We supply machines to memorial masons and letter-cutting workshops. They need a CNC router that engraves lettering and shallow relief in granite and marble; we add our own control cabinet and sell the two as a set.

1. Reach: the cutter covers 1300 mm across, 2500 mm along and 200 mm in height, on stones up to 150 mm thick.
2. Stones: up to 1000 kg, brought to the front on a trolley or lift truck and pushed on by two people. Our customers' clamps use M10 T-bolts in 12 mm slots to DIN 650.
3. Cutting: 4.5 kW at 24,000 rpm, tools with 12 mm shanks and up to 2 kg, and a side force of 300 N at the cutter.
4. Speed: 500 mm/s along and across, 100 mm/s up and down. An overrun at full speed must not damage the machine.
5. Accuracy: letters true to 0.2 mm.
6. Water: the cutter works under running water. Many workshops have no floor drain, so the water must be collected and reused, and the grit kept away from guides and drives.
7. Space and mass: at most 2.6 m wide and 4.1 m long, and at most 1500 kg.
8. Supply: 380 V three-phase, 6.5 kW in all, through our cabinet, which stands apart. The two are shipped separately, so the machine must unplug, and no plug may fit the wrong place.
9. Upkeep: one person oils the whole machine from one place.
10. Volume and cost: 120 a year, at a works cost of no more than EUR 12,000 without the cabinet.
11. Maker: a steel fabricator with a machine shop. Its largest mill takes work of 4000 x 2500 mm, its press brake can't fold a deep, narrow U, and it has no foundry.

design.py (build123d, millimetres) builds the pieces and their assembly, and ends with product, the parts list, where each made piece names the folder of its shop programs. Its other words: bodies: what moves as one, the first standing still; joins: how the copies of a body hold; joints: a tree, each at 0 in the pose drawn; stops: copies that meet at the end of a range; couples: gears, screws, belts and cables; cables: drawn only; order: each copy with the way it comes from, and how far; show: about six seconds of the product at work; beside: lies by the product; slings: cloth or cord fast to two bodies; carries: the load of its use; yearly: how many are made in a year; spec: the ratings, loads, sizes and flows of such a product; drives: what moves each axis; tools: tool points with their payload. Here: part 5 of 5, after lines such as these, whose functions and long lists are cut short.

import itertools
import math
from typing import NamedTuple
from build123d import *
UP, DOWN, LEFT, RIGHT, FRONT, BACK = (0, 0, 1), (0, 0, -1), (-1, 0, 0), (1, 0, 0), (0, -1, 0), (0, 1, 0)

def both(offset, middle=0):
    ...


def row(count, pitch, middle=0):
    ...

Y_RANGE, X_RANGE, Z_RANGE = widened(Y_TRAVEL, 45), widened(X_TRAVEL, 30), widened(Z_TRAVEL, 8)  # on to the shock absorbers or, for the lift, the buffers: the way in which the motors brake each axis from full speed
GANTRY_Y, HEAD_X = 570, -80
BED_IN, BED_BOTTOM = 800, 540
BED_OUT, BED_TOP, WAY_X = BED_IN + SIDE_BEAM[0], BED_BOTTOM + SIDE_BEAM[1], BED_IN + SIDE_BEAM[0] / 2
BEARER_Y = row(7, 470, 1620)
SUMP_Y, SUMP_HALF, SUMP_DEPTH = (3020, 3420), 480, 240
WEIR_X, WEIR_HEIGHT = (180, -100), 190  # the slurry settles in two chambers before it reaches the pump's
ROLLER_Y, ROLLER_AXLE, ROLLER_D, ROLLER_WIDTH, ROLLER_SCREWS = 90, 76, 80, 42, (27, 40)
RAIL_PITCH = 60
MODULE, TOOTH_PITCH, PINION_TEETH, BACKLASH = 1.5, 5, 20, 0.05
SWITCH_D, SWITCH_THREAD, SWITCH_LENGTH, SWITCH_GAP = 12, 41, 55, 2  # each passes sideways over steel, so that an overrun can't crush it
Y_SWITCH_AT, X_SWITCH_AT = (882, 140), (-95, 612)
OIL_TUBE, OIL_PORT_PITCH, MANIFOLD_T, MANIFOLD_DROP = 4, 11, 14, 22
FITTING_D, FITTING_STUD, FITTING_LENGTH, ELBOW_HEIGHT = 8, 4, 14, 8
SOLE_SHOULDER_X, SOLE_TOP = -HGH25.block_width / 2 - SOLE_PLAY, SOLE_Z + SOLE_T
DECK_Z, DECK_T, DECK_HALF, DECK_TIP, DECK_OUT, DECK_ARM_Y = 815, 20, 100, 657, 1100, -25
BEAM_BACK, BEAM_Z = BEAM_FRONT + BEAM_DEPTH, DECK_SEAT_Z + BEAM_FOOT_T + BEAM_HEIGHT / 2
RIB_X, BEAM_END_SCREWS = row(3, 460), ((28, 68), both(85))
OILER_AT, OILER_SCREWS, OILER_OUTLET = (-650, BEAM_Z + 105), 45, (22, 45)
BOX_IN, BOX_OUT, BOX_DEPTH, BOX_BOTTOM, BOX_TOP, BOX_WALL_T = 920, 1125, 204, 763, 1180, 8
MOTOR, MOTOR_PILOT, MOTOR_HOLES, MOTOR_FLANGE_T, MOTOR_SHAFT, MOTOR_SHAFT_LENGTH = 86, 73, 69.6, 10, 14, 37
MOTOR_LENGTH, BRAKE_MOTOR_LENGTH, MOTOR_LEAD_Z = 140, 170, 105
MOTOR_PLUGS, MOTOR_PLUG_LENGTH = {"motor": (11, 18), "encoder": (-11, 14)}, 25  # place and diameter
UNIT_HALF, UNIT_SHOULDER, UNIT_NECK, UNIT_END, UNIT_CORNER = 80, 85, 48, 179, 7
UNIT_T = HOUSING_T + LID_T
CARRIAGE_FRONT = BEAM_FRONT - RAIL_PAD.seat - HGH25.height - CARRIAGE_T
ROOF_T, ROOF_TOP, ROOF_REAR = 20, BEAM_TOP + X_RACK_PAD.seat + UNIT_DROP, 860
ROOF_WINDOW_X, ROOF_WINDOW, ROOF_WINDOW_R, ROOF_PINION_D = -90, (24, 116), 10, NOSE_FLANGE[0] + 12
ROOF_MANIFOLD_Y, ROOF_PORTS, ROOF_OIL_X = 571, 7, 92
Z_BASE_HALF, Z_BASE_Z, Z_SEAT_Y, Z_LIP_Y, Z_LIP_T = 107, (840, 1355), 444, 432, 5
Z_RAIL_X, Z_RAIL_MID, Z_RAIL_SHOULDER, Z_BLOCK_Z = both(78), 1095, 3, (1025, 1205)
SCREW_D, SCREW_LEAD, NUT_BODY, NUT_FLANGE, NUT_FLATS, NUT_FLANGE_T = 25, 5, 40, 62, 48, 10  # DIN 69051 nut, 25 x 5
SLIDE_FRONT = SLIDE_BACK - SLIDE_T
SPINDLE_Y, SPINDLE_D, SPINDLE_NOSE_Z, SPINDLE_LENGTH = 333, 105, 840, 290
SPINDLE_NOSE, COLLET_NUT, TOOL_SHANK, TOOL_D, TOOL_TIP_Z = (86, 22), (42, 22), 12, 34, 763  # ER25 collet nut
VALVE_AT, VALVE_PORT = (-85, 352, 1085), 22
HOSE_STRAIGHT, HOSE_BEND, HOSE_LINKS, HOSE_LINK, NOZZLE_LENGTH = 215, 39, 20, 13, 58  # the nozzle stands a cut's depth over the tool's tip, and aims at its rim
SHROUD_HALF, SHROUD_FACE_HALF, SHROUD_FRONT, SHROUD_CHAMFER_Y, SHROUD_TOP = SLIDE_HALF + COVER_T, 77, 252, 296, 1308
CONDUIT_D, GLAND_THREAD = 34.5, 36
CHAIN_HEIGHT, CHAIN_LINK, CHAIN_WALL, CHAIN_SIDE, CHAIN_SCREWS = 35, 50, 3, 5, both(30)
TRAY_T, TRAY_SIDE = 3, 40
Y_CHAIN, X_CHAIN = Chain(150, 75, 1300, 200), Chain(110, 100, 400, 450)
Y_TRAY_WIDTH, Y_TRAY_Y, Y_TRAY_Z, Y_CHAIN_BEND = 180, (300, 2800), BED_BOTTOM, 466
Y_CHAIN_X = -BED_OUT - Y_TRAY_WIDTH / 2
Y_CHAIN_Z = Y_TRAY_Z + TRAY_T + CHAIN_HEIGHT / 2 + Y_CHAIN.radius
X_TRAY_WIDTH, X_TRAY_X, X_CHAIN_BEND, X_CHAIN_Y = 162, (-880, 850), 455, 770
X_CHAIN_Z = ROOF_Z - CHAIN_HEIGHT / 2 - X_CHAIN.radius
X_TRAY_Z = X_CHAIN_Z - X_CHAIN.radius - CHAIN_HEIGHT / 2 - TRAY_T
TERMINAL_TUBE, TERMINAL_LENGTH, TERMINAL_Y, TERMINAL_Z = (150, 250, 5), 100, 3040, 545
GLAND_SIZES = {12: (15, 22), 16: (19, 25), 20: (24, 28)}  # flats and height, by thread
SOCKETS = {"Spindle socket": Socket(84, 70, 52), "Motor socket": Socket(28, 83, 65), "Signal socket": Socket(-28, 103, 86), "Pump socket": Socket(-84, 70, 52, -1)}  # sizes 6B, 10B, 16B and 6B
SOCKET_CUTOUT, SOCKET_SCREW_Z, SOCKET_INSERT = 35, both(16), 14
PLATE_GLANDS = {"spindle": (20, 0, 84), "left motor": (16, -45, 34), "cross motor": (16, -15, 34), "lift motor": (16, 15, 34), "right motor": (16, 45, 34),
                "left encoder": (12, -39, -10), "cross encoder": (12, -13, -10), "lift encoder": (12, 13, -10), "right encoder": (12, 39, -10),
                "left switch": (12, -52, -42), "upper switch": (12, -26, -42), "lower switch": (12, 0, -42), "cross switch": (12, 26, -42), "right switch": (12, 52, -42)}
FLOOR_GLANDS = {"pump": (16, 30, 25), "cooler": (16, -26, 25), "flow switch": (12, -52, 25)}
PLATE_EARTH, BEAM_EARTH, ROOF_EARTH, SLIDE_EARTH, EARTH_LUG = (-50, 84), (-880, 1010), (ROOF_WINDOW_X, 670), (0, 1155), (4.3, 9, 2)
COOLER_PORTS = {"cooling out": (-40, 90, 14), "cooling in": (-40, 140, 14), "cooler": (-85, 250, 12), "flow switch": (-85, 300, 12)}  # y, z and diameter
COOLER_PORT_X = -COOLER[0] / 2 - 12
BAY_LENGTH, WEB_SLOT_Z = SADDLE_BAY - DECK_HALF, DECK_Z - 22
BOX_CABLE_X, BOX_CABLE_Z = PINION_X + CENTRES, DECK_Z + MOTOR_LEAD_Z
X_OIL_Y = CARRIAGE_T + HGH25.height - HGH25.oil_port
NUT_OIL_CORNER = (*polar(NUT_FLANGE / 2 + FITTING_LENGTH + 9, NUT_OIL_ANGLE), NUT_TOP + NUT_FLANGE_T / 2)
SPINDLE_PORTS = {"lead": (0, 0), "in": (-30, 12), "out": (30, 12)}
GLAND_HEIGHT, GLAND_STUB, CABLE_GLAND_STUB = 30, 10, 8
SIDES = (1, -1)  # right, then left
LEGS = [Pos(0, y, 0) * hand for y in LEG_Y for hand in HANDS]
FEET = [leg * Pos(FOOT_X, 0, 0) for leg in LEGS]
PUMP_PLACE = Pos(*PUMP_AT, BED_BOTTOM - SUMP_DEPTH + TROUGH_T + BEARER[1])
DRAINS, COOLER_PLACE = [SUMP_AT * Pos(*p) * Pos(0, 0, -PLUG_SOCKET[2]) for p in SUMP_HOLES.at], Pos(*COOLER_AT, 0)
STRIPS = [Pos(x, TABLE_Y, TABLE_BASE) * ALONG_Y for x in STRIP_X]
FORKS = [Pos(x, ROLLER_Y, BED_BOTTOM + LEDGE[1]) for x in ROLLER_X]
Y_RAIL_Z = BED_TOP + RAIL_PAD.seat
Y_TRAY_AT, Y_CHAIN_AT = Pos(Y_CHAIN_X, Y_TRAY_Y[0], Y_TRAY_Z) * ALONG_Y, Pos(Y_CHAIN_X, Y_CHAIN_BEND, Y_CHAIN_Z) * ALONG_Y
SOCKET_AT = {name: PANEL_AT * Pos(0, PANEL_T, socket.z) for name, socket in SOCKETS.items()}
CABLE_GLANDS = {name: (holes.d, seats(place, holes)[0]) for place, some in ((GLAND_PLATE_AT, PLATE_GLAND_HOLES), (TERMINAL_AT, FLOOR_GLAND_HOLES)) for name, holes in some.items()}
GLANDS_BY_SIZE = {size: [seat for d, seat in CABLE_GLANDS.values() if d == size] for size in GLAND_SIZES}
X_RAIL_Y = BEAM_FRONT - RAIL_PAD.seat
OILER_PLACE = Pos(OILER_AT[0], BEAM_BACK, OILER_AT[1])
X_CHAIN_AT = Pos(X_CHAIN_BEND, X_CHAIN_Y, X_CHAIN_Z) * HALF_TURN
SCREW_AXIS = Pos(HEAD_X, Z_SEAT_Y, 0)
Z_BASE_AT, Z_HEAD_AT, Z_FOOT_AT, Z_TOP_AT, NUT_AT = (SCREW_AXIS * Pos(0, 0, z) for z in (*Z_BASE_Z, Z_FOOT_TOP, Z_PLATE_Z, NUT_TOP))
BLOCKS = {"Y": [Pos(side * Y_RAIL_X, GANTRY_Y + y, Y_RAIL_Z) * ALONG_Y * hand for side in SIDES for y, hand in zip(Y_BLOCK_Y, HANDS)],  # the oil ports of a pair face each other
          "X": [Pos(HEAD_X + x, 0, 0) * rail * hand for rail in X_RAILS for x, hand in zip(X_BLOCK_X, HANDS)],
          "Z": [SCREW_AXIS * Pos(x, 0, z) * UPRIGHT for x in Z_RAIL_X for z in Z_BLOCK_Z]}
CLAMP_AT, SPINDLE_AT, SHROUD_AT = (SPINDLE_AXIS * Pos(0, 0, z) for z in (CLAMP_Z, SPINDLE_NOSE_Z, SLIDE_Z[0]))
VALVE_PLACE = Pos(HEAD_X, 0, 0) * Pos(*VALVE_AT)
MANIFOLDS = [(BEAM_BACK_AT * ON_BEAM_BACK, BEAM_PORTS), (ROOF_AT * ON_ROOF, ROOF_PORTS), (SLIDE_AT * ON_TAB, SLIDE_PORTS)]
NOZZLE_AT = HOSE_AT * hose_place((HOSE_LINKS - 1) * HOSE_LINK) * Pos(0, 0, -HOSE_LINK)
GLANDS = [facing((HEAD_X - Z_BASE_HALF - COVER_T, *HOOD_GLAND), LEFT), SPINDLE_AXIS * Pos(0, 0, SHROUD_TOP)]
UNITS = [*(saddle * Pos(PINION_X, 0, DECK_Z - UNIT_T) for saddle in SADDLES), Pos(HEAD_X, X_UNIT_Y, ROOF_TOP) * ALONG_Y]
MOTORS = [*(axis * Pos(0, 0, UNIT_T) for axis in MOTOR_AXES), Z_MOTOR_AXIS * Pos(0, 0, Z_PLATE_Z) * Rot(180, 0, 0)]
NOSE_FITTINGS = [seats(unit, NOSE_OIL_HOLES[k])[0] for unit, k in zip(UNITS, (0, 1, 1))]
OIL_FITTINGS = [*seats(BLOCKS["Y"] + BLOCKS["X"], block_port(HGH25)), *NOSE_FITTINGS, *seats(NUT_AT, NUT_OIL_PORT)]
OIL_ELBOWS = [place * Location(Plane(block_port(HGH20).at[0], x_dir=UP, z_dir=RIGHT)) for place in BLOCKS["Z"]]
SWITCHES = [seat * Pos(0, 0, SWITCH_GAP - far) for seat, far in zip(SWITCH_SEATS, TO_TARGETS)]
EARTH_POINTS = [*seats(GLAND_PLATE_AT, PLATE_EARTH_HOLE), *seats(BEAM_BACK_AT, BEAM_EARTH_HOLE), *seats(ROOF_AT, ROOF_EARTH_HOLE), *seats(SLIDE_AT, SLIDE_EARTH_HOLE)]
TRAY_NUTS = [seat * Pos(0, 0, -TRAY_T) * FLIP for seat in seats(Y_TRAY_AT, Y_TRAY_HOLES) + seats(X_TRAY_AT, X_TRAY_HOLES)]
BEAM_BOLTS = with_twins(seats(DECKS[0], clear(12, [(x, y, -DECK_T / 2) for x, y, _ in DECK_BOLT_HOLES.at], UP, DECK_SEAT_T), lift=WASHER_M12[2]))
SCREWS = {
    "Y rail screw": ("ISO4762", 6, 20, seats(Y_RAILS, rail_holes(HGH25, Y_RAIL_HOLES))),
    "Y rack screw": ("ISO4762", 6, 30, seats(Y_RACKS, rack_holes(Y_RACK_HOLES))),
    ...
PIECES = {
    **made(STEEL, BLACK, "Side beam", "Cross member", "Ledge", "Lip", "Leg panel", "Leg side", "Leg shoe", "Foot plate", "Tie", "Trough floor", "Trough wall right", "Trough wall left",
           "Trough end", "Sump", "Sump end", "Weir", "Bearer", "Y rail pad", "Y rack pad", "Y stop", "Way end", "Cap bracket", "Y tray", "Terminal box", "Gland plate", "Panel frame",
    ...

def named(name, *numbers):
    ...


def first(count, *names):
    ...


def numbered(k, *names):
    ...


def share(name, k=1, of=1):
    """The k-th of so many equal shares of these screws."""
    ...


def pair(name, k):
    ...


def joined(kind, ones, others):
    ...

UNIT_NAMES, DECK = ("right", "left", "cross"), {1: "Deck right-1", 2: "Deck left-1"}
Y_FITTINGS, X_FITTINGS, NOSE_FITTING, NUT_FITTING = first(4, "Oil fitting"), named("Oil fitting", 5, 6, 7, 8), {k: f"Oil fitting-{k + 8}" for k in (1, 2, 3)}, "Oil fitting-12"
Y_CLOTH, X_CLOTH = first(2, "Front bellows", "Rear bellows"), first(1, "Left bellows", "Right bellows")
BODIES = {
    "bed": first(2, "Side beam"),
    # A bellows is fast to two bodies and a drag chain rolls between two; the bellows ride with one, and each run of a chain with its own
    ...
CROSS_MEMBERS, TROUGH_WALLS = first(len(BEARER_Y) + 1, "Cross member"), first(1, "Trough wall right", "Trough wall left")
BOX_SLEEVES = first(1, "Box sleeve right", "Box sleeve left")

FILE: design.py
WELDS = [
    (first(2, "Side beam"), [*CROSS_MEMBERS, *first(1, "Ledge", "Lip"), *first(len(LEGS), "Leg panel")]),
    (["Ledge-1"], first(1, "Lip", "Trough floor")),
    *((pair("Leg panel", k), [*pair("Leg side", k), *pair("Leg shoe", k), *pair("Foot plate", k)]) for k in (1, 2, 3)),
    *((named("Leg panel", 2 * k, 2 * k + 1), pair("Tie", k)) for k in (1, 2)),
    (["Trough floor-1"], [*CROSS_MEMBERS, *TROUGH_WALLS, "Trough end-1", *first(len(BEARER_Y), "Bearer")]),
    (TROUGH_WALLS, first(1, "Ledge", "Lip", "Trough end")),
    (first(2, "Sump end"), ["Sump-1", *CROSS_MEMBERS[-2:]]),
    (["Sump-1"], ["Pump pad-1", *first(len(WEIR_X), "Weir"), *first(len(DRAINS), "Drain socket")]),
    *(([f"Side beam-{k}"], [*pair("Y rail pad", k), *pair("Y rack pad", k), *named("Y stop", k, k + 2), *named("Way shelf", k, k + 2), *pair("Flag", k)]) for k in (1, 2)),
    *((named(pad, k), named(pad, k + 1)) for pad in ("Y rail pad", "Y rack pad") for k in (1, 3)),
    *(([f"Way shelf-{k}"], numbered(k, "Cap bracket", "Way end")) for k in (1, 2, 3, 4)),
    *(([f"Way end-{k}"], [f"Cap bracket-{k}"]) for k in (1, 2, 3, 4)),
    *(([f"Cap sleeve-{k}"], numbered(k, "Cap side", "Cap nose")) for k in (1, 2, 3, 4)),
    *(([f"Cap side-{k}"], [f"Cap nose-{k}"]) for k in (1, 2, 3, 4)),
    (["Side beam-2"], first(1, "Y tray", "Terminal box")),
    (["Terminal box-1"], first(1, "Gland plate", "Panel frame")),
    *((numbered(k, "Sole", "Saddle wall"), [*pair("Saddle web", k), *pair("Saddle end", k)]) for k in (1, 2)),
    *(([DECK[k]], [f"Saddle wall-{k}", *pair("Saddle web", k), *pair("Gusset", k)]) for k in (1, 2)),
    *(([f"Saddle wall-{k}"], [f"Sole-{k}", *pair("Gusset", k)]) for k in (1, 2)),
    *(([f"Saddle side-{k}"], [f"Saddle web-{k}", f"Saddle end-{k}"]) for k in (1, 2, 3, 4)),
    (["Beam channel-1"], [*first(len(RIB_X), "Beam rib"), *first(2, "Beam end", "Beam foot", "X rail pad", "X stop"), *first(1, "Beam back", "X rack pad"), *pair("Flag", 3)]),
    (["Beam back-1"], [*first(2, "Beam end", "Beam foot"), "X tray-1"]),
    *(([sleeve], numbered(k, "Box back", "Box nose")) for k, sleeve in enumerate(BOX_SLEEVES, 1)),
    *(([f"Box back-{k}"], [f"Box nose-{k}"]) for k in (1, 2)),
    (["Hood wrap-1"], first(1, "Hood side right", "Hood side left")),
    (["Shroud-1"], ["Shroud top-1"]),
]
PRESS_FITS = [
    *((pair("Beam dowel", k), [f"Beam foot-{k}"]) for k in (1, 2)),
    *((pair("Lid dowel", k), [f"Housing-{k}"]) for k in (1, 2, 3)),
    *((numbered(k, "Shaft bearing inner", "Nose bearing inner", "Pinion"), [f"Pinion shaft-{k}"]) for k in (1, 2, 3)),
    *(([f"Shaft bearing outer-{k}"], [f"Lid-{k}"]) for k in (1, 2, 3)),
    (["Plate dowel-3"], ["Slide plate-1"]),
    (first(2, "Plate dowel", "Z head dowel"), ["Z base-1"]),
    ([*first(2, "Thrust bearing inner"), "Foot bearing inner-1"], ["Ball screw-1"]),
]
JOINS = [
    *(join for seam in WELDS for join in joined("weld", *seam)),
    *(join for fit in PRESS_FITS for join in joined("press", *fit)),
    *([f"Facing-{k}", f"Table strip-{k}", "glue"] for k in range(1, len(STRIPS) + 1)),
    *([cloth, frame, "glue"] for axis, cloths in (("Y", Y_CLOTH), ("X", X_CLOTH)) for k, cloth in enumerate(cloths, 1) for frame in pair(f"{axis} frame", k)),
    *([grommet, f"Box back-{k}", "snap"] for k in (1, 2) for grommet in pair("Grommet", k)),
    ["Spindle clamp-1", "Spindle-1", "clamp"],
    ["Collet-1", "Cutter-1", "clamp"],  # a cone and a nut draw the collet shut, and no screw across its slits
]


def spot(place, x=0, y=0, z=0):
    return [round(v, 3) for v in (place * Pos(x, y, z)).position]


def hinge(name, on, place, axis=UP):
    return {"name": name, "type": "hinge", "on": on, "moves": name, "at": spot(place), "axis": list(axis)}


CARRIERS = ("gantry", "gantry", "carriage")

JOINTS = [
    {"name": "y", "type": "slide", "on": "bed", "moves": "gantry", "at": [0, GANTRY_Y, Y_RAIL_Z], "axis": list(BACK), "range": list(Y_RANGE)},
    {"name": "x", "type": "slide", "on": "gantry", "moves": "carriage", "at": [HEAD_X, X_RAIL_Y, BEAM_Z], "axis": list(RIGHT), "range": list(X_RANGE)},
    {"name": "z", "type": "slide", "on": "carriage", "moves": "slide", "at": [HEAD_X, Z_SEAT_Y, Z_RAIL_MID], "axis": list(UP), "range": list(Z_RANGE)},
    hinge("spindle", "slide", SPINDLE_AT),
    {**hinge("valve", "slide", VALVE_PLACE, LEFT), "range": [0, 90], "holds_by": first(1, "Valve", "Valve lever")},  # its stops and seats are inside it
    *(hinge(f"{name} pinion", on, unit) for name, on, unit in zip(UNIT_NAMES, CARRIERS, UNITS)),
    *(hinge(f"{name} rotor", on, motor) for name, on, motor in zip((*UNIT_NAMES, "lift"), (*CARRIERS, "carriage"), MOTORS)),
    hinge("lift screw", "carriage", Z_TOP_AT),
    *(hinge(f"roller {k}", "bed", fork * Pos(0, 0, ROLLER_AXLE), RIGHT) for k, fork in enumerate(FORKS, 1)),
]
PINION_TURN = 360 / (PINION_TEETH * TOOTH_PITCH)  # degrees a mm
COUPLES = [
    *({"follows": f"{name} pinion", "drive": axis, "ratio": way * PINION_TURN, "between": [f"Pinion-{k}", rack], "unit": True}
      for k, (name, axis, way, rack) in enumerate(zip(UNIT_NAMES, "yyx", (1, -1, -1), ("Y rack-1", "Y rack-2", "X rack-1")), 1)),
    *({"follows": f"{name} rotor", "drive": f"{name} pinion", "between": [f"Small pulley-{k}", f"Large pulley-{k}"], "belt": f"Belt-{k}"} for k, name in enumerate(UNIT_NAMES, 1)),
    {"follows": "lift screw", "drive": "z", "ratio": -360 / SCREW_LEAD, "between": ["Ball screw-1", "Ball nut-1"], "unit": True},
    {"follows": "lift rotor", "drive": "lift screw", "between": ["Small pulley-4", "Screw pulley-1"], "belt": "Z belt-1"},
]


# ---------------------------------------------------------------- The product: order of assembly

def put(copies, way=None, travel=0, **more):
    step = {"put": [copies] if isinstance(copies, str) else copies, **more}
    return [{**step, "from": [round(v, 4) for v in way], "travel": travel} if way else step]


def group(name, *steps):
    return [{"group": name, "steps": [step for several in steps for step in several]}]


def drive_in(copies, clear_by=12):
    """Screws, each along its own axis."""
    ways = {}
    for copy in share(copies) if isinstance(copies, str) else copies:
        name, k = copy.rsplit("-", 1)
        _, _, length, places = SCREWS[name]
        ways.setdefault((tuple(round(v) for v in places[int(k) - 1].z_axis.direction), length), []).append(copy)
    return [step for (way, length), some in ways.items() for step in put(some, way, length + clear_by)]


def screw_rails(axis, way):
    """The blocks are pushed aside for the screws that they cover."""
    name, blocks = f"{axis} rail screw", [place.position for place in BLOCKS[axis]]
    covered = [copy for copy, seat in zip(share(name), SCREWS[name][3]) if min((seat.position - middle).length for middle in blocks) < 50]
    aside = {copy: [1.5 * RAIL_PITCH * v for v in way] for copy in first(len(blocks), f"{axis} block")}
    return [*drive_in([copy for copy in share(name) if copy not in covered]), *({**step, "aside": aside} for step in drive_in(covered))]


def each(steps, *numbers):
    return [step for k in numbers for step in steps(k)]


def earth(k, way):
    return [*put(f"Earth lug-{k}", way, 10), *drive_in([f"Earth screw-{k}"])]


def fit_switch(k, way):
    return [*put(f"Home switch-{k}", way, 50), *put(f"Switch nut-{k}", way, 40)]


OUTWARD, INWARD = {1: RIGHT, 2: LEFT}, {1: LEFT, 2: RIGHT}
ENDWARD = {1: FRONT, 2: FRONT, 3: BACK, 4: BACK}
TO_MOTOR = {**OUTWARD, 3: BACK}  # along each reduction unit


def screw_in(copies, places):
    """Fittings and glands, each along its own axis."""
    return [step for copy, place in zip(copies, places) for step in put(copy, place.z_axis.direction, 12)]


def weld_bed():
    return [*put("Side beam-1"), *put([*CROSS_MEMBERS, "Ledge-1"], LEFT, 50), *put("Side beam-2", LEFT, 50), *put("Lip-1", UP, 100), *put(first(len(LEGS), "Leg panel"), DOWN, 50),
            *each(lambda k: put(named("Leg side", k, k + 2, k + 4), OUTWARD[k], 150) + put(named("Leg shoe", k, k + 2, k + 4), OUTWARD[k], 150), 1, 2),
            *put(first(len(FEET), "Foot plate"), DOWN, 30), *each(lambda k: put(named("Tie", k, k + 2), OUTWARD[k], 250), 1, 2),
            *put("Trough floor-1", UP, 120), *put(TROUGH_WALLS, UP, 150), *put("Trough end-1", BACK, 120), *put(first(len(BEARER_Y), "Bearer"), UP, 150),
            *group("sump", put("Sump-1"), put(["Pump pad-1", *first(len(WEIR_X), "Weir")], UP, 260), put(first(len(DRAINS), "Drain socket"), DOWN, 20),
                   each(lambda k: put(f"Sump end-{k}", OUTWARD[k], 30), 1, 2)), *put("@sump", DOWN, 30),
            *each(lambda k: put(named("Y rail pad", k, k + 2) + named("Y rack pad", k, k + 2), UP, 50), 1, 2), *put(first(4, "Y stop", "Flag"), UP, 50),
            *each(lambda k: put(f"Way shelf-{k}", ENDWARD[k], 30) + put(f"Cap bracket-{k}", DOWN, 40) + put(f"Way end-{k}", ENDWARD[k], 30), 1, 2, 3, 4),
            *put("Y tray-1", LEFT, 150), *group("terminal box", put("Terminal box-1"), put("Gland plate-1", FRONT, 20), put("Panel frame-1", BACK, 20)), *put("@terminal box", LEFT, 150)]


def fit_bed():
    strips = len(STRIPS)
    return [*put(first(len(FEET), "Foot"), DOWN, 70), *each(lambda k: put(named("Foot nut", k, k + 2, k + 4), path=[[0, 0, 50], [300 * INWARD[k][0], 0, 0]]), 1, 2),
            *put("Pump-1", UP, 280), *drive_in("Pump screw"), *put(first(len(DRAINS), "Drain plug"), DOWN, 25),
            *each(lambda k: put([f"Y rail-{k}", *pair("Y block", k)], UP, 100), 1, 2), *screw_rails("Y", BACK), *put(first(2, "Y rack"), UP, 100), *drive_in("Y rack screw"),
            *put(named("Shock absorber", 1, 2), BACK, 75), *put(named("Shock absorber", 3, 4), FRONT, 75),
            *put(first(strips, "Table strip"), UP, 150), *drive_in("Table screw"), *put(first(strips, "Facing"), UP, 150),
            *each(lambda k: put(numbered(k, "Roller fork", "Roller"), UP, 120), *range(1, len(FORKS) + 1)), *drive_in("Roller screw"),
            *(step for name, size in (("Signal gland", 12), ("Cable gland", 16), ("Spindle gland", 20)) for step in screw_in(first(len(GLANDS_BY_SIZE[size]), name), GLANDS_BY_SIZE[size])),
            *earth(1, FRONT), *put("Panel gasket-1", BACK, 10), *put("Connector panel-1", BACK, 15), *drive_in("Panel screw"), *put(first(1, *SOCKETS), BACK, 20), *drive_in("Socket screw")]


def build_saddle(k):
    return group(f"saddle {k}", put(f"Saddle wall-{k}"), put(f"Sole-{k}", OUTWARD[k], 30), put(pair("Saddle web", k), UP, 80), put(pair("Saddle end", k), OUTWARD[k], 180),
                 put(pair("Saddle side", k), OUTWARD[k], 30), put(DECK[k], UP, 30), put(pair("Gusset", k), DOWN, 150))


def build_unit(k):
    """On the lid: the motor and the shaft with their pulleys, the belt, and last the housing and its nose. Those two slide off again for a new belt."""
    rings = lambda name: numbered(k, f"{name} bearing outer", f"{name} bearing inner")
    return [*group(f"shaft {k}", put(f"Pinion shaft-{k}"), put(f"Pulley key-{k}", TO_MOTOR[k], 15), put(numbered(k, "Large pulley", "Taper bush"), UP, 50), put(f"Spacer-{k}", UP, 25),
                   put(rings("Nose"), DOWN, 50), put(f"Pinion key-{k}", TO_MOTOR[k], 15), put(f"Pinion-{k}", DOWN, 30), put(f"Pinion washer-{k}", DOWN, 10),
                   drive_in([f"Pinion screw-{k}"])),
            *group(f"unit {k}", put(f"Lid-{k}"), put(f"End shim-{k}", DOWN, 20), put(rings("Shaft"), DOWN, 20), put(numbered(k, "Motor", "Rotor"), UP, 50), drive_in(share("Motor screw", k, 4)),
                   put(f"Small pulley-{k}", DOWN, 30), drive_in([f"Pulley set screw-{k}"]), put(f"@shaft {k}", DOWN, 40), put(f"Belt-{k}", in_place="wound"),
                   group(f"case {k}", put(f"Housing-{k}"), put(pair("Lid dowel", k), UP, 20)), put(f"@case {k}", DOWN, 110), drive_in(share("Lid screw", k, 3)), drive_in([f"Gauge plug-{k}"]),
                   put(f"Bearing nose-{k}", DOWN, 80), drive_in(share("Nose screw", k, 3)), put(f"Pivot bush-{k}", UP, 70))]


def mount_unit(k):
    """The unit swings on its bush. The adjuster pushes it toward the rack until a dial gauge shows 0.1 of backlash at the tightest spot, and then both bolts lock it."""
    way, back = DOWN if k < 3 else UP, TO_MOTOR[k]
    entry = put(f"@unit {k}", back, 300) if k < 3 else put("@unit 3", path=[[0, 5, 0], [0, 0, 120]])
    return [*build_unit(k), *entry, *put(pair("Unit washer", k), way, 10), *drive_in(pair("Unit bolt", k)), *screw_in([NOSE_FITTING[k]], [NOSE_FITTINGS[k - 1]]),
            *group(f"adjuster {k}", put(f"Adjuster-{k}"), put(f"Adjuster nut-{k}", [-v for v in back], 75), put(f"Lug-{k}", [-v for v in back], 70)), *put(f"@adjuster {k}", back, 110),
            *drive_in(pair("Lug screw", k))]


def fit_bellows(axis, cloths, along, paths):
    steps = []
    for k, (cloth, path) in enumerate(zip(cloths, paths), 1):
        near, far = pair(f"{axis} frame", k)
        steps += group(f"{axis} bellows {k}", put(near), put(cloth, along, 20), put(far, along, 20)) + put(f"@{axis} bellows {k}", path=path)
    return steps


def build_gantry():
    """The Y bellows and the box walls go on before the reduction units, which would stand in the driver's way."""
    beam = group("beam", put("Beam channel-1"), put([*first(len(RIB_X), "Beam rib"), *first(2, "Beam end")], BACK, 100), put("Beam back-1", BACK, 30), put(first(2, "Beam foot"), DOWN, 30),
                 put(first(2, "X rail pad", "X stop"), FRONT, 30), put(["X rack pad-1", *pair("Flag", 3)], UP, 30), put("X tray-1", BACK, 30), put(first(4, "Beam dowel"), DOWN, 30),
                 each(lambda k: put([f"X rail-{k}", *pair("X block", k)], FRONT, 70), 1, 2), screw_rails("X", RIGHT), put("X rack-1", UP, 30), drive_in("X rack screw"),
                 each(lambda k: put(f"Shock absorber-{k + 4}", INWARD[k], 75), 1, 2))
    gantry = group("gantry frame", beam, put("@beam"), each(lambda k: build_saddle(k) + put(f"@saddle {k}", DOWN, 40), 1, 2), put(first(len(BEAM_BOLTS), "Beam washer"), DOWN, 10),
                   drive_in("Beam bolt"), fit_switch(1, UP), fit_switch(2, UP), earth(2, BACK))
    from_above = [{"put": step["put"], "path": [[step["travel"] * v for v in step["from"]], [0, 0, 60]]} for step in drive_in("Saddle bellows screw")]
    return [*gantry, *screw_in(Y_FITTINGS, OIL_FITTINGS), *put("@gantry frame", UP, 200), *drive_in("Y block screw", 70),
            *fit_bellows("Y", Y_CLOTH, BACK, [[[0, 0, 98], [200 * side, 0, 0]] for side in SIDES] * 2), *drive_in("Way end screw"), *from_above,
            *put(first(2, "Box wall"), UP, 360), *drive_in("Box wall screw"), *each(mount_unit, 1, 2),
            *put(first(1, "Oiler", "Beam manifold"), BACK, 80), *drive_in("Oiler screw", 60), *drive_in(share("Manifold screw", 1, 3))]


def build_head():
    """The X bellows go on before the Z unit, which would stand in the driver's way."""
    rings = lambda name, k: numbered(k, f"{name} bearing outer", f"{name} bearing inner")
    plate = group("carriage plate", put("Carriage plate-1"), put(first(2, "Striker"), BACK, 20), drive_in("Striker screw"))
    carriage = [*screw_in(X_FITTINGS, OIL_FITTINGS[len(Y_FITTINGS):]), *plate, *put("@carriage plate", FRONT, 60), *drive_in("X block screw"), *put("Roof-1", UP, 30), *drive_in("Roof screw"),
                *fit_switch(3, UP), *earth(3, UP), *put("Roof manifold-1", UP, 20), *drive_in(share("Manifold screw", 2, 3)), *mount_unit(3),
                *each(lambda k: put(f"Cheek-{k}", OUTWARD[k], 60), 1, 2), *drive_in("Cheek screw"),
                *fit_bellows("X", X_CLOTH, RIGHT, [[[0, 0, 350]]] * 2), *drive_in("Cheek bellows screw"), *drive_in("Box bellows screw")]
    head = group("z head", put("Z head-1"), put("Thrust shim-1", UP, 30), put(rings("Thrust", 1), UP, 30), put(rings("Thrust", 2), UP, 20), put("Z flag-2", DOWN, 15),
                 drive_in(share("Z flag screw", 2, 2)), put(pair("Z buffer", 2), DOWN, 15))
    screw = group("screw", put(first(1, "Ball screw", "Ball nut")), put("Nut housing-1", DOWN, 240), drive_in("Ball nut screw"), screw_in([NUT_FITTING], OIL_FITTINGS[-1:]),
                  put(rings("Foot", 1), DOWN, 20), head, put("@z head", UP, 100), put("Lock nut-1", UP, 50), put("Screw key-1", RIGHT, 15))
    z_unit = group("z unit", put("Z base-1"), put(first(2, "Plate dowel"), BACK, 20), put(first(2, "Z head dowel"), UP, 15),
                   each(lambda k: put([f"Z rail-{k}", *pair("Z block", k)], FRONT, 50), 1, 2), screw_rails("Z", DOWN),
                   screw_in(first(4, "Oil elbow"), OIL_ELBOWS), put("Z foot-1", FRONT, 70), drive_in("Z foot screw"), put("Z flag-1", UP, 15), drive_in(share("Z flag screw", 1, 2)),
                   put(pair("Z buffer", 1), UP, 15))
    motor = group("z drive", put("Z motor plate-1"), put(first(1, "Z motor", "Z rotor"), DOWN, 50), drive_in(share("Motor screw", 4, 4)), put("Small pulley-4", UP, 30),
                  drive_in(["Pulley set screw-4"]))
    slide = group("slide plate", put("Slide plate-1"), put("Plate dowel-3", FRONT, 20), fit_switch(4, FRONT), fit_switch(5, FRONT), earth(4, FRONT))
    spindle = group("spindle", put("Spindle clamp-1"), put(first(1, "Spindle", "Spindle shaft"), UP, 240), drive_in("Pinch screw"))
    return [*carriage, *z_unit, *put("@z unit", FRONT, 100), *drive_in("Z base screw"), *screw, *put("@screw", path=[[0, 0, 16], [0, -120, 0]]), *drive_in("Z head screw"),
            *motor, *put("@z drive", UP, 220), *drive_in("Z plate screw"), *put("Screw pulley-1", UP, 30), *drive_in(["Pulley set screw-5"]), *put("Z belt-1", in_place="wound"),
            *slide, *put("@slide plate", FRONT, 60), *drive_in("Z block screw"), *drive_in("Nut housing screw"), *spindle, *put("@spindle", FRONT, 100), *drive_in("Clamp screw"),
            *put(first(1, "Valve", "Valve lever"), LEFT, 60), *drive_in("Valve screw"),
            *put("Oil manifold-1", FRONT, 30), *drive_in(share("Manifold screw", 3, 3)), *put("Collet-1", DOWN, 20), *put("Cutter-1", DOWN, 60), *put(first(1, "Coolant hose", "Nozzle"), DOWN, 20)]


def fit_chains():
    return [*put("Chain bracket-1", BACK, 80), *drive_in("Bracket screw"), *put(first(1, "Y chain lying", "Y chain travelling"), in_place="threaded"), *drive_in("Y tray screw"),
            *drive_in("Y chain screw"), *put(first(1, "X chain lying", "X chain travelling"), in_place="threaded"), *drive_in("X tray screw"), *drive_in("X chain screw"),
            *put(first(len(TRAY_NUTS), "Tray nut"), DOWN, 15)]


def close_up():
    return [*each(lambda k: put(pair("Saddle cover", k), OUTWARD[k], 170), 1, 2), *drive_in("Saddle cover screw"),
            *each(lambda k: group(f"cap {k}", put(f"Cap sleeve-{k}"), put(f"Cap side-{k}", DOWN, 20), put(f"Cap nose-{k}", ENDWARD[k], 30)), 1, 2, 3, 4),
            *each(lambda k: put(f"@cap {k}", ENDWARD[k], 220), 1, 2, 3, 4), *drive_in("Cap screw"),
            *each(lambda k: group(f"box {k}", put(BOX_SLEEVES[k - 1]), put(f"Box back-{k}", BACK, 20), put(f"Box nose-{k}", OUTWARD[k], 30)), 1, 2),
            *each(lambda k: put(f"@box {k}", OUTWARD[k], 230), 1, 2), *put(first(4, "Grommet"), BACK, 15), *drive_in("Box top screw"), *drive_in("Box rear screw"),
            *group("hood", put("Hood wrap-1"), put("Hood side right-1", RIGHT, 20), put("Hood side left-1", LEFT, 20), put("Conduit gland-1", LEFT, 20), put("Gland nut-1", RIGHT, 20)),
            *put("@hood", UP, 330), *drive_in("Hood screw"),
            *group("spindle cover", put("Shroud-1"), put("Shroud top-1", UP, 20), put("Conduit gland-2", UP, 20), put("Gland nut-2", DOWN, 20)), *put("@spindle cover", FRONT, 180),
            *drive_in("Shroud screw"), *put("Cooler-1", BACK, 320)]


# ---------------------------------------------------------------- The product: cables and tubes

BEND = 3.8  # radius, in diameters


def on(body, *points):
    return [(body, Vector(p)) for p in points]


def run(corners, radius):
    """The two ends of a line, and both ends of the arc at each of its corners, with their directions."""
    ways = [(b - a).normalized() for (_, a), (_, b) in zip(corners, corners[1:])]
    marks = [(*corners[0][:2], ways[0])]
    for (body, corner), before, after in zip(corners[1:], ways, ways[1:]):
        reach = radius * math.tan(math.radians(before.get_angle(after)) / 2)
        marks += [(body, corner - before * reach, before), (body, corner + after * reach, after)]
    return [*marks, (*corners[-1], ways[-1])]


def cable(d, finish, *legs):
    marks = [mark for leg in legs for mark in leg]
    marks = [mark for mark, last in zip(marks, [None, *marks]) if not last or (mark[1] - last[1]).length > 1]
    return {"d": d, "finish": finish, "through": [[body, [round(v, 2) for v in point], [round(v, 3) for v in way]] for body, point, way in marks]}


def in_chain(place, chain, lane, lying, travelling):
    r, mark = chain.radius, lambda body, x, z, way: (body, Vector(spot(place, x, lane, z)), Vector(spot(place, *way)) - place.position)
    return [mark(lying, chain.lower, -r, LEFT), mark(lying, 0, -r, LEFT), mark(lying, -r, 0, UP), mark(travelling, 0, r, RIGHT), mark(travelling, chain.upper, r, RIGHT)]


def lanes(names, start, way):
    """The middles of these leads, as they lie side by side from start."""
    edges = list(itertools.accumulate((LEADS[name] + LANE_GAP for name in names), initial=0))
    return {name: start + way * (near + far) / 2 for name, near, far in zip(names, edges, edges[1:])}


WATER, HEAD_LEADS = ["cooling out", "cooling in", "cutting water"], ["upper switch", "spindle", "lower switch", "cross motor", "cross encoder", "lift encoder", "lift motor"]
RIGHT_LEADS = ["right motor", "right encoder", "right switch"]
KINDS = {"motor": (8, "black rubber"), "encoder": (6, "grey plastic"), "switch": (4, "grey plastic"), "earth": (4, "green plastic"), "spindle": (10, "black rubber"),
         "pump": (7, "black rubber"), "cooler": (7, "black rubber"), "oil": (OIL_TUBE, "white plastic"), **dict.fromkeys(("out", "in", "water"), (8, "blue plastic"))}
LEADS = {name: KINDS[name.split()[-1]][0] for name in (*CABLE_GLANDS, *WATER, "gantry earth", "carriage earth", "oil")}  # diameters
LANE_GAP, OIL_BEND = 1.3, 3.1 * OIL_TUBE
Y_LANES = lanes([*WATER, "left switch", "gantry earth", "left encoder", "left motor", *HEAD_LEADS, "cross switch", *RIGHT_LEADS], Y_CHAIN_X - Y_CHAIN.width / 2 + CHAIN_SIDE + 1, 1)
X_LANES = {**lanes([*WATER, *HEAD_LEADS, "oil", "cross switch", "carriage earth"], X_CHAIN_Y + X_CHAIN.width / 2 - CHAIN_SIDE, -1), **lanes(RIGHT_LEADS, X_CHAIN_Y - X_CHAIN.width / 2 - 2, -1)}
Y_LOWER, Y_UPPER = both(Y_CHAIN.radius, Y_CHAIN_Z)
X_LOWER, X_UPPER = both(X_CHAIN.radius, X_CHAIN_Z)
Y_CHAIN_END, WINDOW_X = Y_CHAIN_BEND + Y_CHAIN.upper, HEAD_X + ROOF_WINDOW_X
CONDUIT = [("carriage", Vector(spot(GLANDS[0], z=GLAND_HEIGHT)), Vector(LEFT)), ("carriage", Vector(HEAD_X - 254, 490, 1340), Vector(FRONT)),
           ("slide", Vector(HEAD_X - 105, 378, 1429), Vector(1, -0.5, 0).normalized()), ("slide", Vector(spot(GLANDS[1], z=GLAND_HEIGHT)), Vector(DOWN))]
IN_CONDUIT = {"spindle": (0, 0), "cutting water": (4.5, -9), "cooling in": (-5, -9), "oil": (-9.5, -3), "cooling out": (-9, 4), "upper switch": (-3, 9.5), "lower switch": (5.5, 8.5)}


def lead(name, *legs):
    return cable(*KINDS[name.split()[-1]], *legs)


def bent(name, body, *corners):
    return run(on(body, *corners), OIL_BEND if name == "oil" else BEND * LEADS[name])


def contact(name):
    """Where a lead ends on the back of its socket."""
    socket = {"spindle": "Spindle", "motor": "Motor", "encoder": "Signal", "switch": "Signal", "pump": "Pump", "cooler": "Pump"}[name.split()[-1]] + " socket"
    _, x, z = PLATE_GLANDS.get(name) or (*FLOOR_GLANDS[name][:2], SOCKETS[socket].z)
    return Vector(spot(SOCKET_AT[socket], x / 2, -SOCKET_INSERT, (z - SOCKETS[socket].z) / 2))


def cooler_port(name):
    return Vector(spot(COOLER_PLACE, COOLER_PORT_X, *COOLER_PORTS[name][:2]))


def over_sump(x, port_z, down_to_z):
    """From the pump's top over the sump's left end, and down outside it."""
    port, out, over = Vector(spot(PUMP_PLACE, x, 0, port_z)), -SUMP_HALF - 55 + x, BED_BOTTOM + 45 + x / 2
    return [port, (port.X, port.Y, over), (out, port.Y + x, over), (out, port.Y + x, down_to_z)]


def source(name):
    """The marks up to the Y tray's end. Cables come from their sockets through a gland; water tubes pass under the terminal box, without a joint."""
    x, drop, under = Y_LANES[name], Y_TRAY_Y[1] + 60, TERMINAL_Z - TERMINAL_TUBE[1] / 2 - 15
    tray = Vector(x, Y_TRAY_Y[1], Y_LOWER)
    if name == "cutting water":
        *start, (out, y, _) = over_sump(-15, 150, under)
        return bent(name, "bed", *start, (out, y, under), (out, TERMINAL_Y - 45, under), (x, TERMINAL_Y - 45, under), (x, drop, under), (x, drop, Y_LOWER), tray)
    if name in WATER:
        port = cooler_port(name)
        return bent(name, "bed", port, (x, port.Y, port.Z), (x, drop, port.Z), (x, drop, Y_LOWER), tray)
    if name == "gantry earth":
        points = [Vector(spot(EARTH_POINTS[0], z=EARTH_LUG[2] + 2.2))]
    else:
        d, seat = CABLE_GLANDS[name]
        points = [contact(name), Vector(spot(seat, z=-CABLE_GLAND_STUB)), Vector(spot(seat, z=GLAND_SIZES[d][1]))]
    return [("bed", point, Vector(FRONT)) for point in (*points, tray)]


def to_gantry(name, y, *corners):
    """Through the Y chain, up at y behind the left box, and on through these corners."""
    x = Y_LANES[name]
    return [*source(name), *in_chain(Y_CHAIN_AT, Y_CHAIN, Y_CHAIN_X - x, "bed", "gantry"), *bent(name, "gantry", (x, Y_CHAIN_END, Y_UPPER), (x, y, Y_UPPER), *corners)]


def along_beam(name, *corners):
    return to_gantry(name, X_LANES[name], (Y_LANES[name], X_LANES[name], X_LOWER), *corners)


def chain_mouth(name):
    return X_CHAIN_BEND - X_CHAIN.lower, X_LANES[name], X_LOWER


def to_carriage(name, *corners, start=None):
    """Through the X chain, up through the roof's window, and on through these corners."""
    y = X_LANES[name]
    chain = in_chain(X_CHAIN_AT, X_CHAIN, X_CHAIN_Y - y, "gantry", "carriage")
    return [*(start or along_beam(name, chain_mouth(name))), *chain, *bent(name, "carriage", chain[-1][1], (WINDOW_X, y, X_UPPER), *corners)]


def plug(name, k):
    return spot(MOTORS[k], MOTOR_PLUGS[name.split()[-1]][0], MOTOR / 2 + MOTOR_PLUG_LENGTH, MOTOR_LEAD_Z)


def left_drive_lead(name):
    x, _, z = end = plug(name, 1)
    y = Y_CHAIN_END + 50
    return lead(name, to_gantry(name, y, (x, y, z), end))


def right_drive_lead(name):
    x, _, z = end = plug(name, 0)
    lane = X_LANES[name]
    return lead(name, along_beam(name, (X_TRAY_X[1] + 40, lane, X_LOWER), (BOX_CABLE_X - 80, lane + 30, z), (x, lane + 30, z), end))


def head_drive_lead(name, k):
    """Up beside the motor to the height of its plug."""
    x, y, z = end = plug(name, k)
    lane, inner = X_LANES[name], (HEAD_X - x) / 2
    turn = [(WINDOW_X + inner, y - 40 + inner, z), (x, y - 40 + inner, z)] if k == 2 else [(x, lane - 40, z)]
    return lead(name, to_carriage(name, (WINDOW_X + inner, lane, z), *turn, end))


def y_switch_lead(name, k):
    """Forward under the box, in between the unit and the saddle's web, and through the web's slot."""
    side, gap, under, switch = SIDES[k], GANTRY_Y - UNIT_HALF - 5, BOX_BOTTOM - 10, Y_SWITCH_AT[0]
    way = [(BOX_CABLE_X, gap + 55, under), (BOX_CABLE_X - 37, gap, under), (BOX_CABLE_X - 77, gap, WEB_SLOT_Z), (switch, gap, WEB_SLOT_Z), (switch, GANTRY_Y - Y_SWITCH_AT[1], WEB_SLOT_Z)]
    onward = [*((side * x, y, z) for x, y, z in way), spot(SWITCHES[k], z=SWITCH_LENGTH)]
    if side < 0:
        return lead(name, to_gantry(name, Y_CHAIN_END + 20, (Y_LANES[name], Y_CHAIN_END + 20, under), *onward))
    return lead(name, along_beam(name, *((BOX_CABLE_X - 35, X_LANES[name], z) for z in (X_LOWER, under)), *onward))


def down_to(point):
    return (point[0], point[1], point[2] + 35), point


def gland_mouth(name):
    dy, dz = IN_CONDUIT[name]
    return CONDUIT[0][1] + (0, dy, dz)


def through_conduit(name, *corners):
    """From the hood's gland, each lead at its own place in the bundle, and down into the spindle's cover."""
    offset, marks = Vector(0, *IN_CONDUIT[name]), []
    for (_, _, before), (body, point, after) in zip(CONDUIT, CONDUIT[1:]):
        offset = offset.rotate(Axis((0, 0, 0), before.cross(after)), before.get_angle(after))
        marks.append((body, point + offset, after))
    return [*marks, *bent(name, "slide", marks[-1][1], marks[-1][1] - (0, 0, GLAND_HEIGHT + 30), *corners)]


def to_slide(name, *corners):
    gland, y = gland_mouth(name), X_LANES[name]
    x, fan = HEAD_X - 70 - IN_CONDUIT[name][0], WINDOW_X + 1.1 * (y - X_LANES["spindle"])
    return lead(name, to_carriage(name, (WINDOW_X, y, ROOF_TOP + 30), (fan, y, gland.Z), (x, gland.Y, gland.Z), gland), through_conduit(name, *corners))


def z_switch_lead(name, k, ahead, below):
    """In a loop from below to the upper switch, and from above to the lower one."""
    x, y, z = end = spot(SWITCHES[k], z=SWITCH_LENGTH)
    return to_slide(name, (HEAD_X + 10, y - ahead, z - below), (x, y - ahead, z - below), (x, y - ahead, z), end)


def floor_lead(name, *corners):
    """From its socket down through the terminal box's floor."""
    x, y, _ = CABLE_GLANDS[name][1].position
    start = contact(name)
    return lead(name, bent(name, "bed", start, (x, y, start.Z), *corners))


def cooler_lead(name):
    (x, y, _), port = CABLE_GLANDS[name][1].position, cooler_port(name)
    return floor_lead(name, (x, y, port.Z), (x, port.Y, port.Z), port)


def pump_lead():
    x, y, z = CABLE_GLANDS["pump"][1].position
    way = over_sump(15, 142, BED_BOTTOM - 60)[::-1]
    out, low = way[0][0], z - 60
    return floor_lead("pump", (x, y, low), (out, y, low), (out, y, way[0][2]), *way)


def earth_leads():
    """From the terminal box to the beam, from there to the roof, and from the spindle's plug to the slide plate."""
    _, beam, roof, slide = (Vector(spot(point, z=EARTH_LUG[2] + 2.2)) for point in EARTH_POINTS)
    name, x, y = "carriage earth", Y_LANES["gantry earth"], X_CHAIN_Y - 30
    lane, over = X_LANES[name], roof + (0, 0, 30)
    start = bent(name, "gantry", beam, (beam.X, lane, beam.Z), (beam.X + 80, lane, X_LOWER), chain_mouth(name))
    return [lead(name, to_gantry("gantry earth", y, (x, y, beam.Z), (beam.X, y, beam.Z), beam)), lead(name, to_carriage(name, (WINDOW_X, lane, over.Z), over, roof, start=start)),
            lead(name, bent(name, "slide", (slide.X, SPINDLE_Y + 14, slide.Z), slide))]


def oil_ends(k):
    """The mouths of a manifold's ports, from left to right."""
    place, ports = MANIFOLDS[k]
    return sorted(spot(place, x, -MANIFOLD_T / 2, -MANIFOLD_DROP) for x in row(ports, OIL_PORT_PITCH))


def oil_tube(body, *corners, finish=KINDS["oil"][1]):
    return cable(OIL_TUBE, finish, bent("oil", body, *corners))


def saddle_oil(k, ports):
    """Along the X tray's floor, down outside the saddle, and in to its rear block, its front block and its pinion."""
    side, floor, over, out, turn = SIDES[k], X_TRAY_Z + TRAY_T + OIL_TUBE / 2, (SOLE_TOP + DECK_Z - UNIT_T) / 2, BED_OUT + 8, OIL_BEND + 3
    front, rear, nose = (Vector(spot(fitting, z=FITTING_LENGTH)) for fitting in (*OIL_FITTINGS[2 * k:2 * k + 2], NOSE_FITTINGS[k]))
    ways = [(out, over, [(side * out, rear.Y - turn, over), (rear.X, rear.Y - turn, over), rear - (0, turn, 0), rear]),
            (out + 5, over, [(side * (out + 5), rear.Y - 2 * turn, over), (front.X, rear.Y - 2 * turn, over), (front.X, front.Y + turn, over), front + (0, turn, 0), front]),
            (out, nose.Z, [(side * out, nose.Y + 45, nose.Z), nose + (0, turn, 0), nose])]
    return [oil_tube("gantry", port, (port[0], y, floor), (side * x, y, floor), (side * x, y, z), *way, finish="black plastic")
            for port, y, (x, z, way) in zip(ports, row(3, OIL_TUBE + 1, BEAM_BACK + 12), ways)]


def gantry_oil():
    """From the oiler to the beam's manifold, from there to both saddles, and on to the roof's manifold."""
    *left, inlet, through = oil_ends(0)[:5]
    outlet, y, low = Vector(spot(OILER_PLACE, *OILER_OUTLET)), X_LANES["oil"], inlet[2] - 40
    start = bent("oil", "gantry", through, (*through[:2], low), (through[0], y, low), (through[0], y, X_LOWER), chain_mouth("oil"))
    end, x, front, over = oil_ends(1)[1], HEAD_X - 70, CARRIAGE_FRONT + 22, ROOF_TOP + UNIT_T + 25
    return [oil_tube("gantry", outlet, outlet + (0, 0, 18), outlet + (50, 0, 18), (outlet.X + 50, outlet.Y, low), (inlet[0], outlet.Y, low), (*inlet[:2], low), inlet),
            *saddle_oil(0, oil_ends(0)[:4:-1]), *saddle_oil(1, left),
            lead("oil", to_carriage("oil", (WINDOW_X, y, over), (x, front, over), (x, front, end[2]), (end[0], front, end[2]), end, start=start))]


def carriage_oil():
    """Down through the roof to the X blocks and the pinion, and on through the conduit to the slide's manifold."""
    through, _, *to_blocks, to_pinion = oil_ends(1)
    y, z, gland, inlet = CARRIAGE_FRONT + X_OIL_Y, through[2], gland_mouth("oil"), oil_ends(2)[3]
    lower_left, lower_right, upper_left, upper_right, nose = (spot(fitting, z=FITTING_LENGTH) for fitting in (*OIL_FITTINGS[4:8], NOSE_FITTINGS[2]))
    x, rise = HEAD_X + ROOF_OIL_X, HEAD_X - 61
    return [*(oil_tube("carriage", port, (port[0], y, z), (port[0], y, end[2]), end) for port, end in zip(to_blocks, (upper_left, lower_left, lower_right, upper_right))),
            oil_tube("carriage", to_pinion, (to_pinion[0], y, z), (x, y, z), (x, nose[1], z), (x, *nose[1:]), nose),
            lead("oil", bent("oil", "carriage", through, (through[0], y, z), (rise, y, z), (rise, gland.Y, gland.Z), gland),
                 through_conduit("oil", (inlet[0], SPINDLE_Y + 25, SHROUD_TOP - 50), (*inlet[:2], SHROUD_TOP - 50), inlet))]


def slide_oil():
    """From the manifold down into the spindle's cover, and back through the slide plate to the four blocks and the ball nut."""
    lower_left, upper_left, lower_right, upper_right = (spot(elbow, FITTING_LENGTH, 0, ELBOW_HEIGHT) for elbow in OIL_ELBOWS)
    ports, y, high, low = oil_ends(2), SLIDE_FRONT - 15, SHROUD_TOP - 25, SPINDLE_NOSE_Z + SPINDLE_LENGTH + 15
    nut = spot(SCREW_AXIS, *NUT_OIL_CORNER)
    to_upper = [oil_tube("slide", port, (port[0], y, high), (end[0], y, high), (end[0], y, end[2]), end) for port, end in ((ports[0], upper_left), (ports[5], upper_right))]
    to_lower = [oil_tube("slide", port, (port[0], y, low), (x, y, low), (x, y, end[2]), (end[0], y, end[2]), end)
                for port, x, end in zip((ports[2], ports[4]), both(50, HEAD_X), (lower_left, lower_right))]
    return [*to_upper, *to_lower, oil_tube("slide", ports[1], (ports[1][0], y, nut[2]), (nut[0], y, nut[2]), nut, spot(OIL_FITTINGS[-1], z=FITTING_LENGTH))]

# Supply: all rails come from the cabinet, behind a 20 A breaker and an earth-leakage trip; its stop button drops the contactor that feeds the stepper drivers, the inverter and the pump.
#   380 V three-phase, 10 A: inverter with overload trip -> spindle socket (3 phases, 2 for the thermistor) -> screened 10 cable (4 x 1.5 mm2 with earth, and a pair) to the spindle's plug.
#   70 V DC, 6 A a phase, each driver fused at 8 A: four stepper drivers -> motor socket (16 phase contacts) -> a screened 8 cable (4 x 1 mm2) each to the right Y, left Y, X and Z motors.
#   24 V DC, 0.5 A: brake relay -> motor socket (2 contacts) -> two more cores of the Z motor's cable; the brake closes when the contactor drops.
#   5 V DC, 0.1 A from each driver: signal socket (24 contacts and 4 screens) -> a screened 6 cable (A, B and supply, three pairs) to each encoder's plug.
#   24 V DC, 10 mA each: controller inputs -> signal socket (2 supply and 5 signal contacts) -> a three-core 4 cable to each limit switch: both Y, X, and upper and lower Z.
#     Outside a homing run, a switch that opens stops all axes.
#   24 V DC, 10 mA: inverter's enable input -> signal socket (2 contacts; 37 of its 40 in all) -> 4 cable to the cooler's flow switch. Without flow, or with a hot winding, the spindle stops.
#   230 V, 0.5 A each, fused at 2 A, with a 30 mA trip: pump relay and cooler relay -> pump socket (4 contacts) -> a 7 cable (3 x 0.75 mm2, with earth) each to pump and cooler.
#   Earth: the sockets bond the terminal box and with it the bed; green and yellow leads of 2.5 mm2 bond gantry, carriage and slide, as guides and anodising don't.
#   The leads end in crimp contacts in the sockets' inserts; their cores are left out
# Tubes: cooling water from the cooler to the spindle and back; cutting water, about 2 l/min, from the pump to the valve; oil from the oiler, through three manifolds,
# to all twelve blocks, the ball nut and the three pinions. Their clips are left out
X_SWITCH_END = spot(SWITCHES[2], z=SWITCH_LENGTH)
CABLES = [
    cable(CONDUIT_D, "black plastic", CONDUIT),
    *(line for kind in MOTOR_PLUGS for line in (right_drive_lead(f"right {kind}"), left_drive_lead(f"left {kind}"), head_drive_lead(f"cross {kind}", 2), head_drive_lead(f"lift {kind}", 3))),
    y_switch_lead("right switch", 0),
    y_switch_lead("left switch", 1),
    lead("cross switch", to_carriage("cross switch", (WINDOW_X, X_LANES["cross switch"], X_SWITCH_END[2] + 35), *down_to(X_SWITCH_END))),
    z_switch_lead("upper switch", 3, 26, 32),
    z_switch_lead("lower switch", 4, 35, -32),
    to_slide("spindle", *down_to(spot(SPINDLE_AT, *SPINDLE_PORTS["lead"], SPINDLE_LENGTH + 40))),
    to_slide("cooling in", *down_to(spot(SPINDLE_AT, *SPINDLE_PORTS["in"], SPINDLE_LENGTH + 22))),
    to_slide("cooling out", *down_to(spot(SPINDLE_AT, *SPINDLE_PORTS["out"], SPINDLE_LENGTH + 22))),
    to_slide("cutting water", *down_to(spot(VALVE_PLACE, z=VALVE_PORT))),
    pump_lead(),
    cooler_lead("cooler"),
    cooler_lead("flow switch"),
    *earth_leads(),
    *gantry_oil(),
    *carriage_oil(),
    *slide_oil(),
]

product = {
    "name": "Moving-gantry stone router, 1300 x 2500",
    "yearly": 120,
    "pieces": PIECES,
    "bodies": BODIES,
    "joins": JOINS,
    "joints": JOINTS,
    "couples": COUPLES,
    "stops": [{"joint": joint, "at": end, "between": between} for joint, ends, pairs in (
        ("y", Y_RANGE, (["Saddle end-1", "Shock absorber-1"], ["Saddle end-2", "Shock absorber-3"])), ("x", X_RANGE, (["Striker-2", "Shock absorber-6"], ["Striker-1", "Shock absorber-5"])),
        ("z", Z_RANGE, (["Nut housing-1", "Z buffer-1"], ["Nut housing-1", "Z buffer-3"]))) for end, between in zip(ends, pairs)],
    # A stepper gives 8.5 N m at stall, half of that at cutting speeds and a fifth at full speed; belt 5:1 and a pinion of 15.9 radius, at 90%.
    # The Z driver is held to 3.5 N m, to spare the screw's bearings; lead 5, at 90%
    "drives": [*({"joint": "y", "by": numbered(k, "Motor", "Rotor"), "rated": 1200, "peak": 2400, "speed": 500} for k in (1, 2)),
               {"joint": "x", "by": ["Motor-3", "Rotor-3"], "rated": 1200, "peak": 2400, "speed": 500},
               {"joint": "z", "by": ["Z motor-1", "Z rotor-1"], "rated": 2000, "peak": 4000, "speed": 100, "brake": True},
               {"joint": "spindle", "by": ["Spindle-1", "Spindle shaft-1"], "rated": 1.8, "peak": 2.7, "speed": 24000 * 6}],
    "tools": [{"on": "Cutter-1", "at": [HEAD_X, SPINDLE_Y, TOOL_TIP_Z], "payload_kg": 2}],
    "slings": [*([copy, "bed", "gantry"] for copy in Y_CLOTH), *([copy, "gantry", "carriage"] for copy in X_CLOTH)],
    "beside": ["Cooler-1"],
    "cables": CABLES,
    "order": [*weld_bed(), *fit_bed(), *build_gantry(), *build_head(), *fit_chains(), *close_up()],
    "show": [{"move": {"y": 700, "x": -420, "z": 60, "spindle": 720}, "seconds": 1.5}, {"move": {"z": -120, "spindle": 1800}, "seconds": 1},
             {"move": {"x": 560, "spindle": 3960}, "seconds": 2, "steady": True}, {"move": {"y": 1700, "spindle": 6120}, "seconds": 2, "steady": True},
             {"move": {"z": 0, "spindle": 6840}, "seconds": 0.7}, {"move": {"y": 0, "x": 0, "spindle": 7200}, "seconds": 2}],
    "carries": [{"on": first(len(STRIPS), "Facing"), "newtons": 10000}],
    "spec": {"grams": 1270000,
             "size": [2326, 3716, 1493], "volts": 380, "watts": 6500,
             "flows": [{"of": "water", "bar": 0.45, "in": spot(VALVE_PLACE, z=VALVE_PORT - 2), "out": spot(NOZZLE_AT, z=2 - NOZZLE_LENGTH), "open": {"valve": 0}, "shut": {"valve": 90}, "bore": 2.5}],
             "loads": [{"on": "Cutter-1", "newtons": 300, "way": list(RIGHT), "at": [HEAD_X, SPINDLE_Y, TOOL_TIP_Z]}]},
}
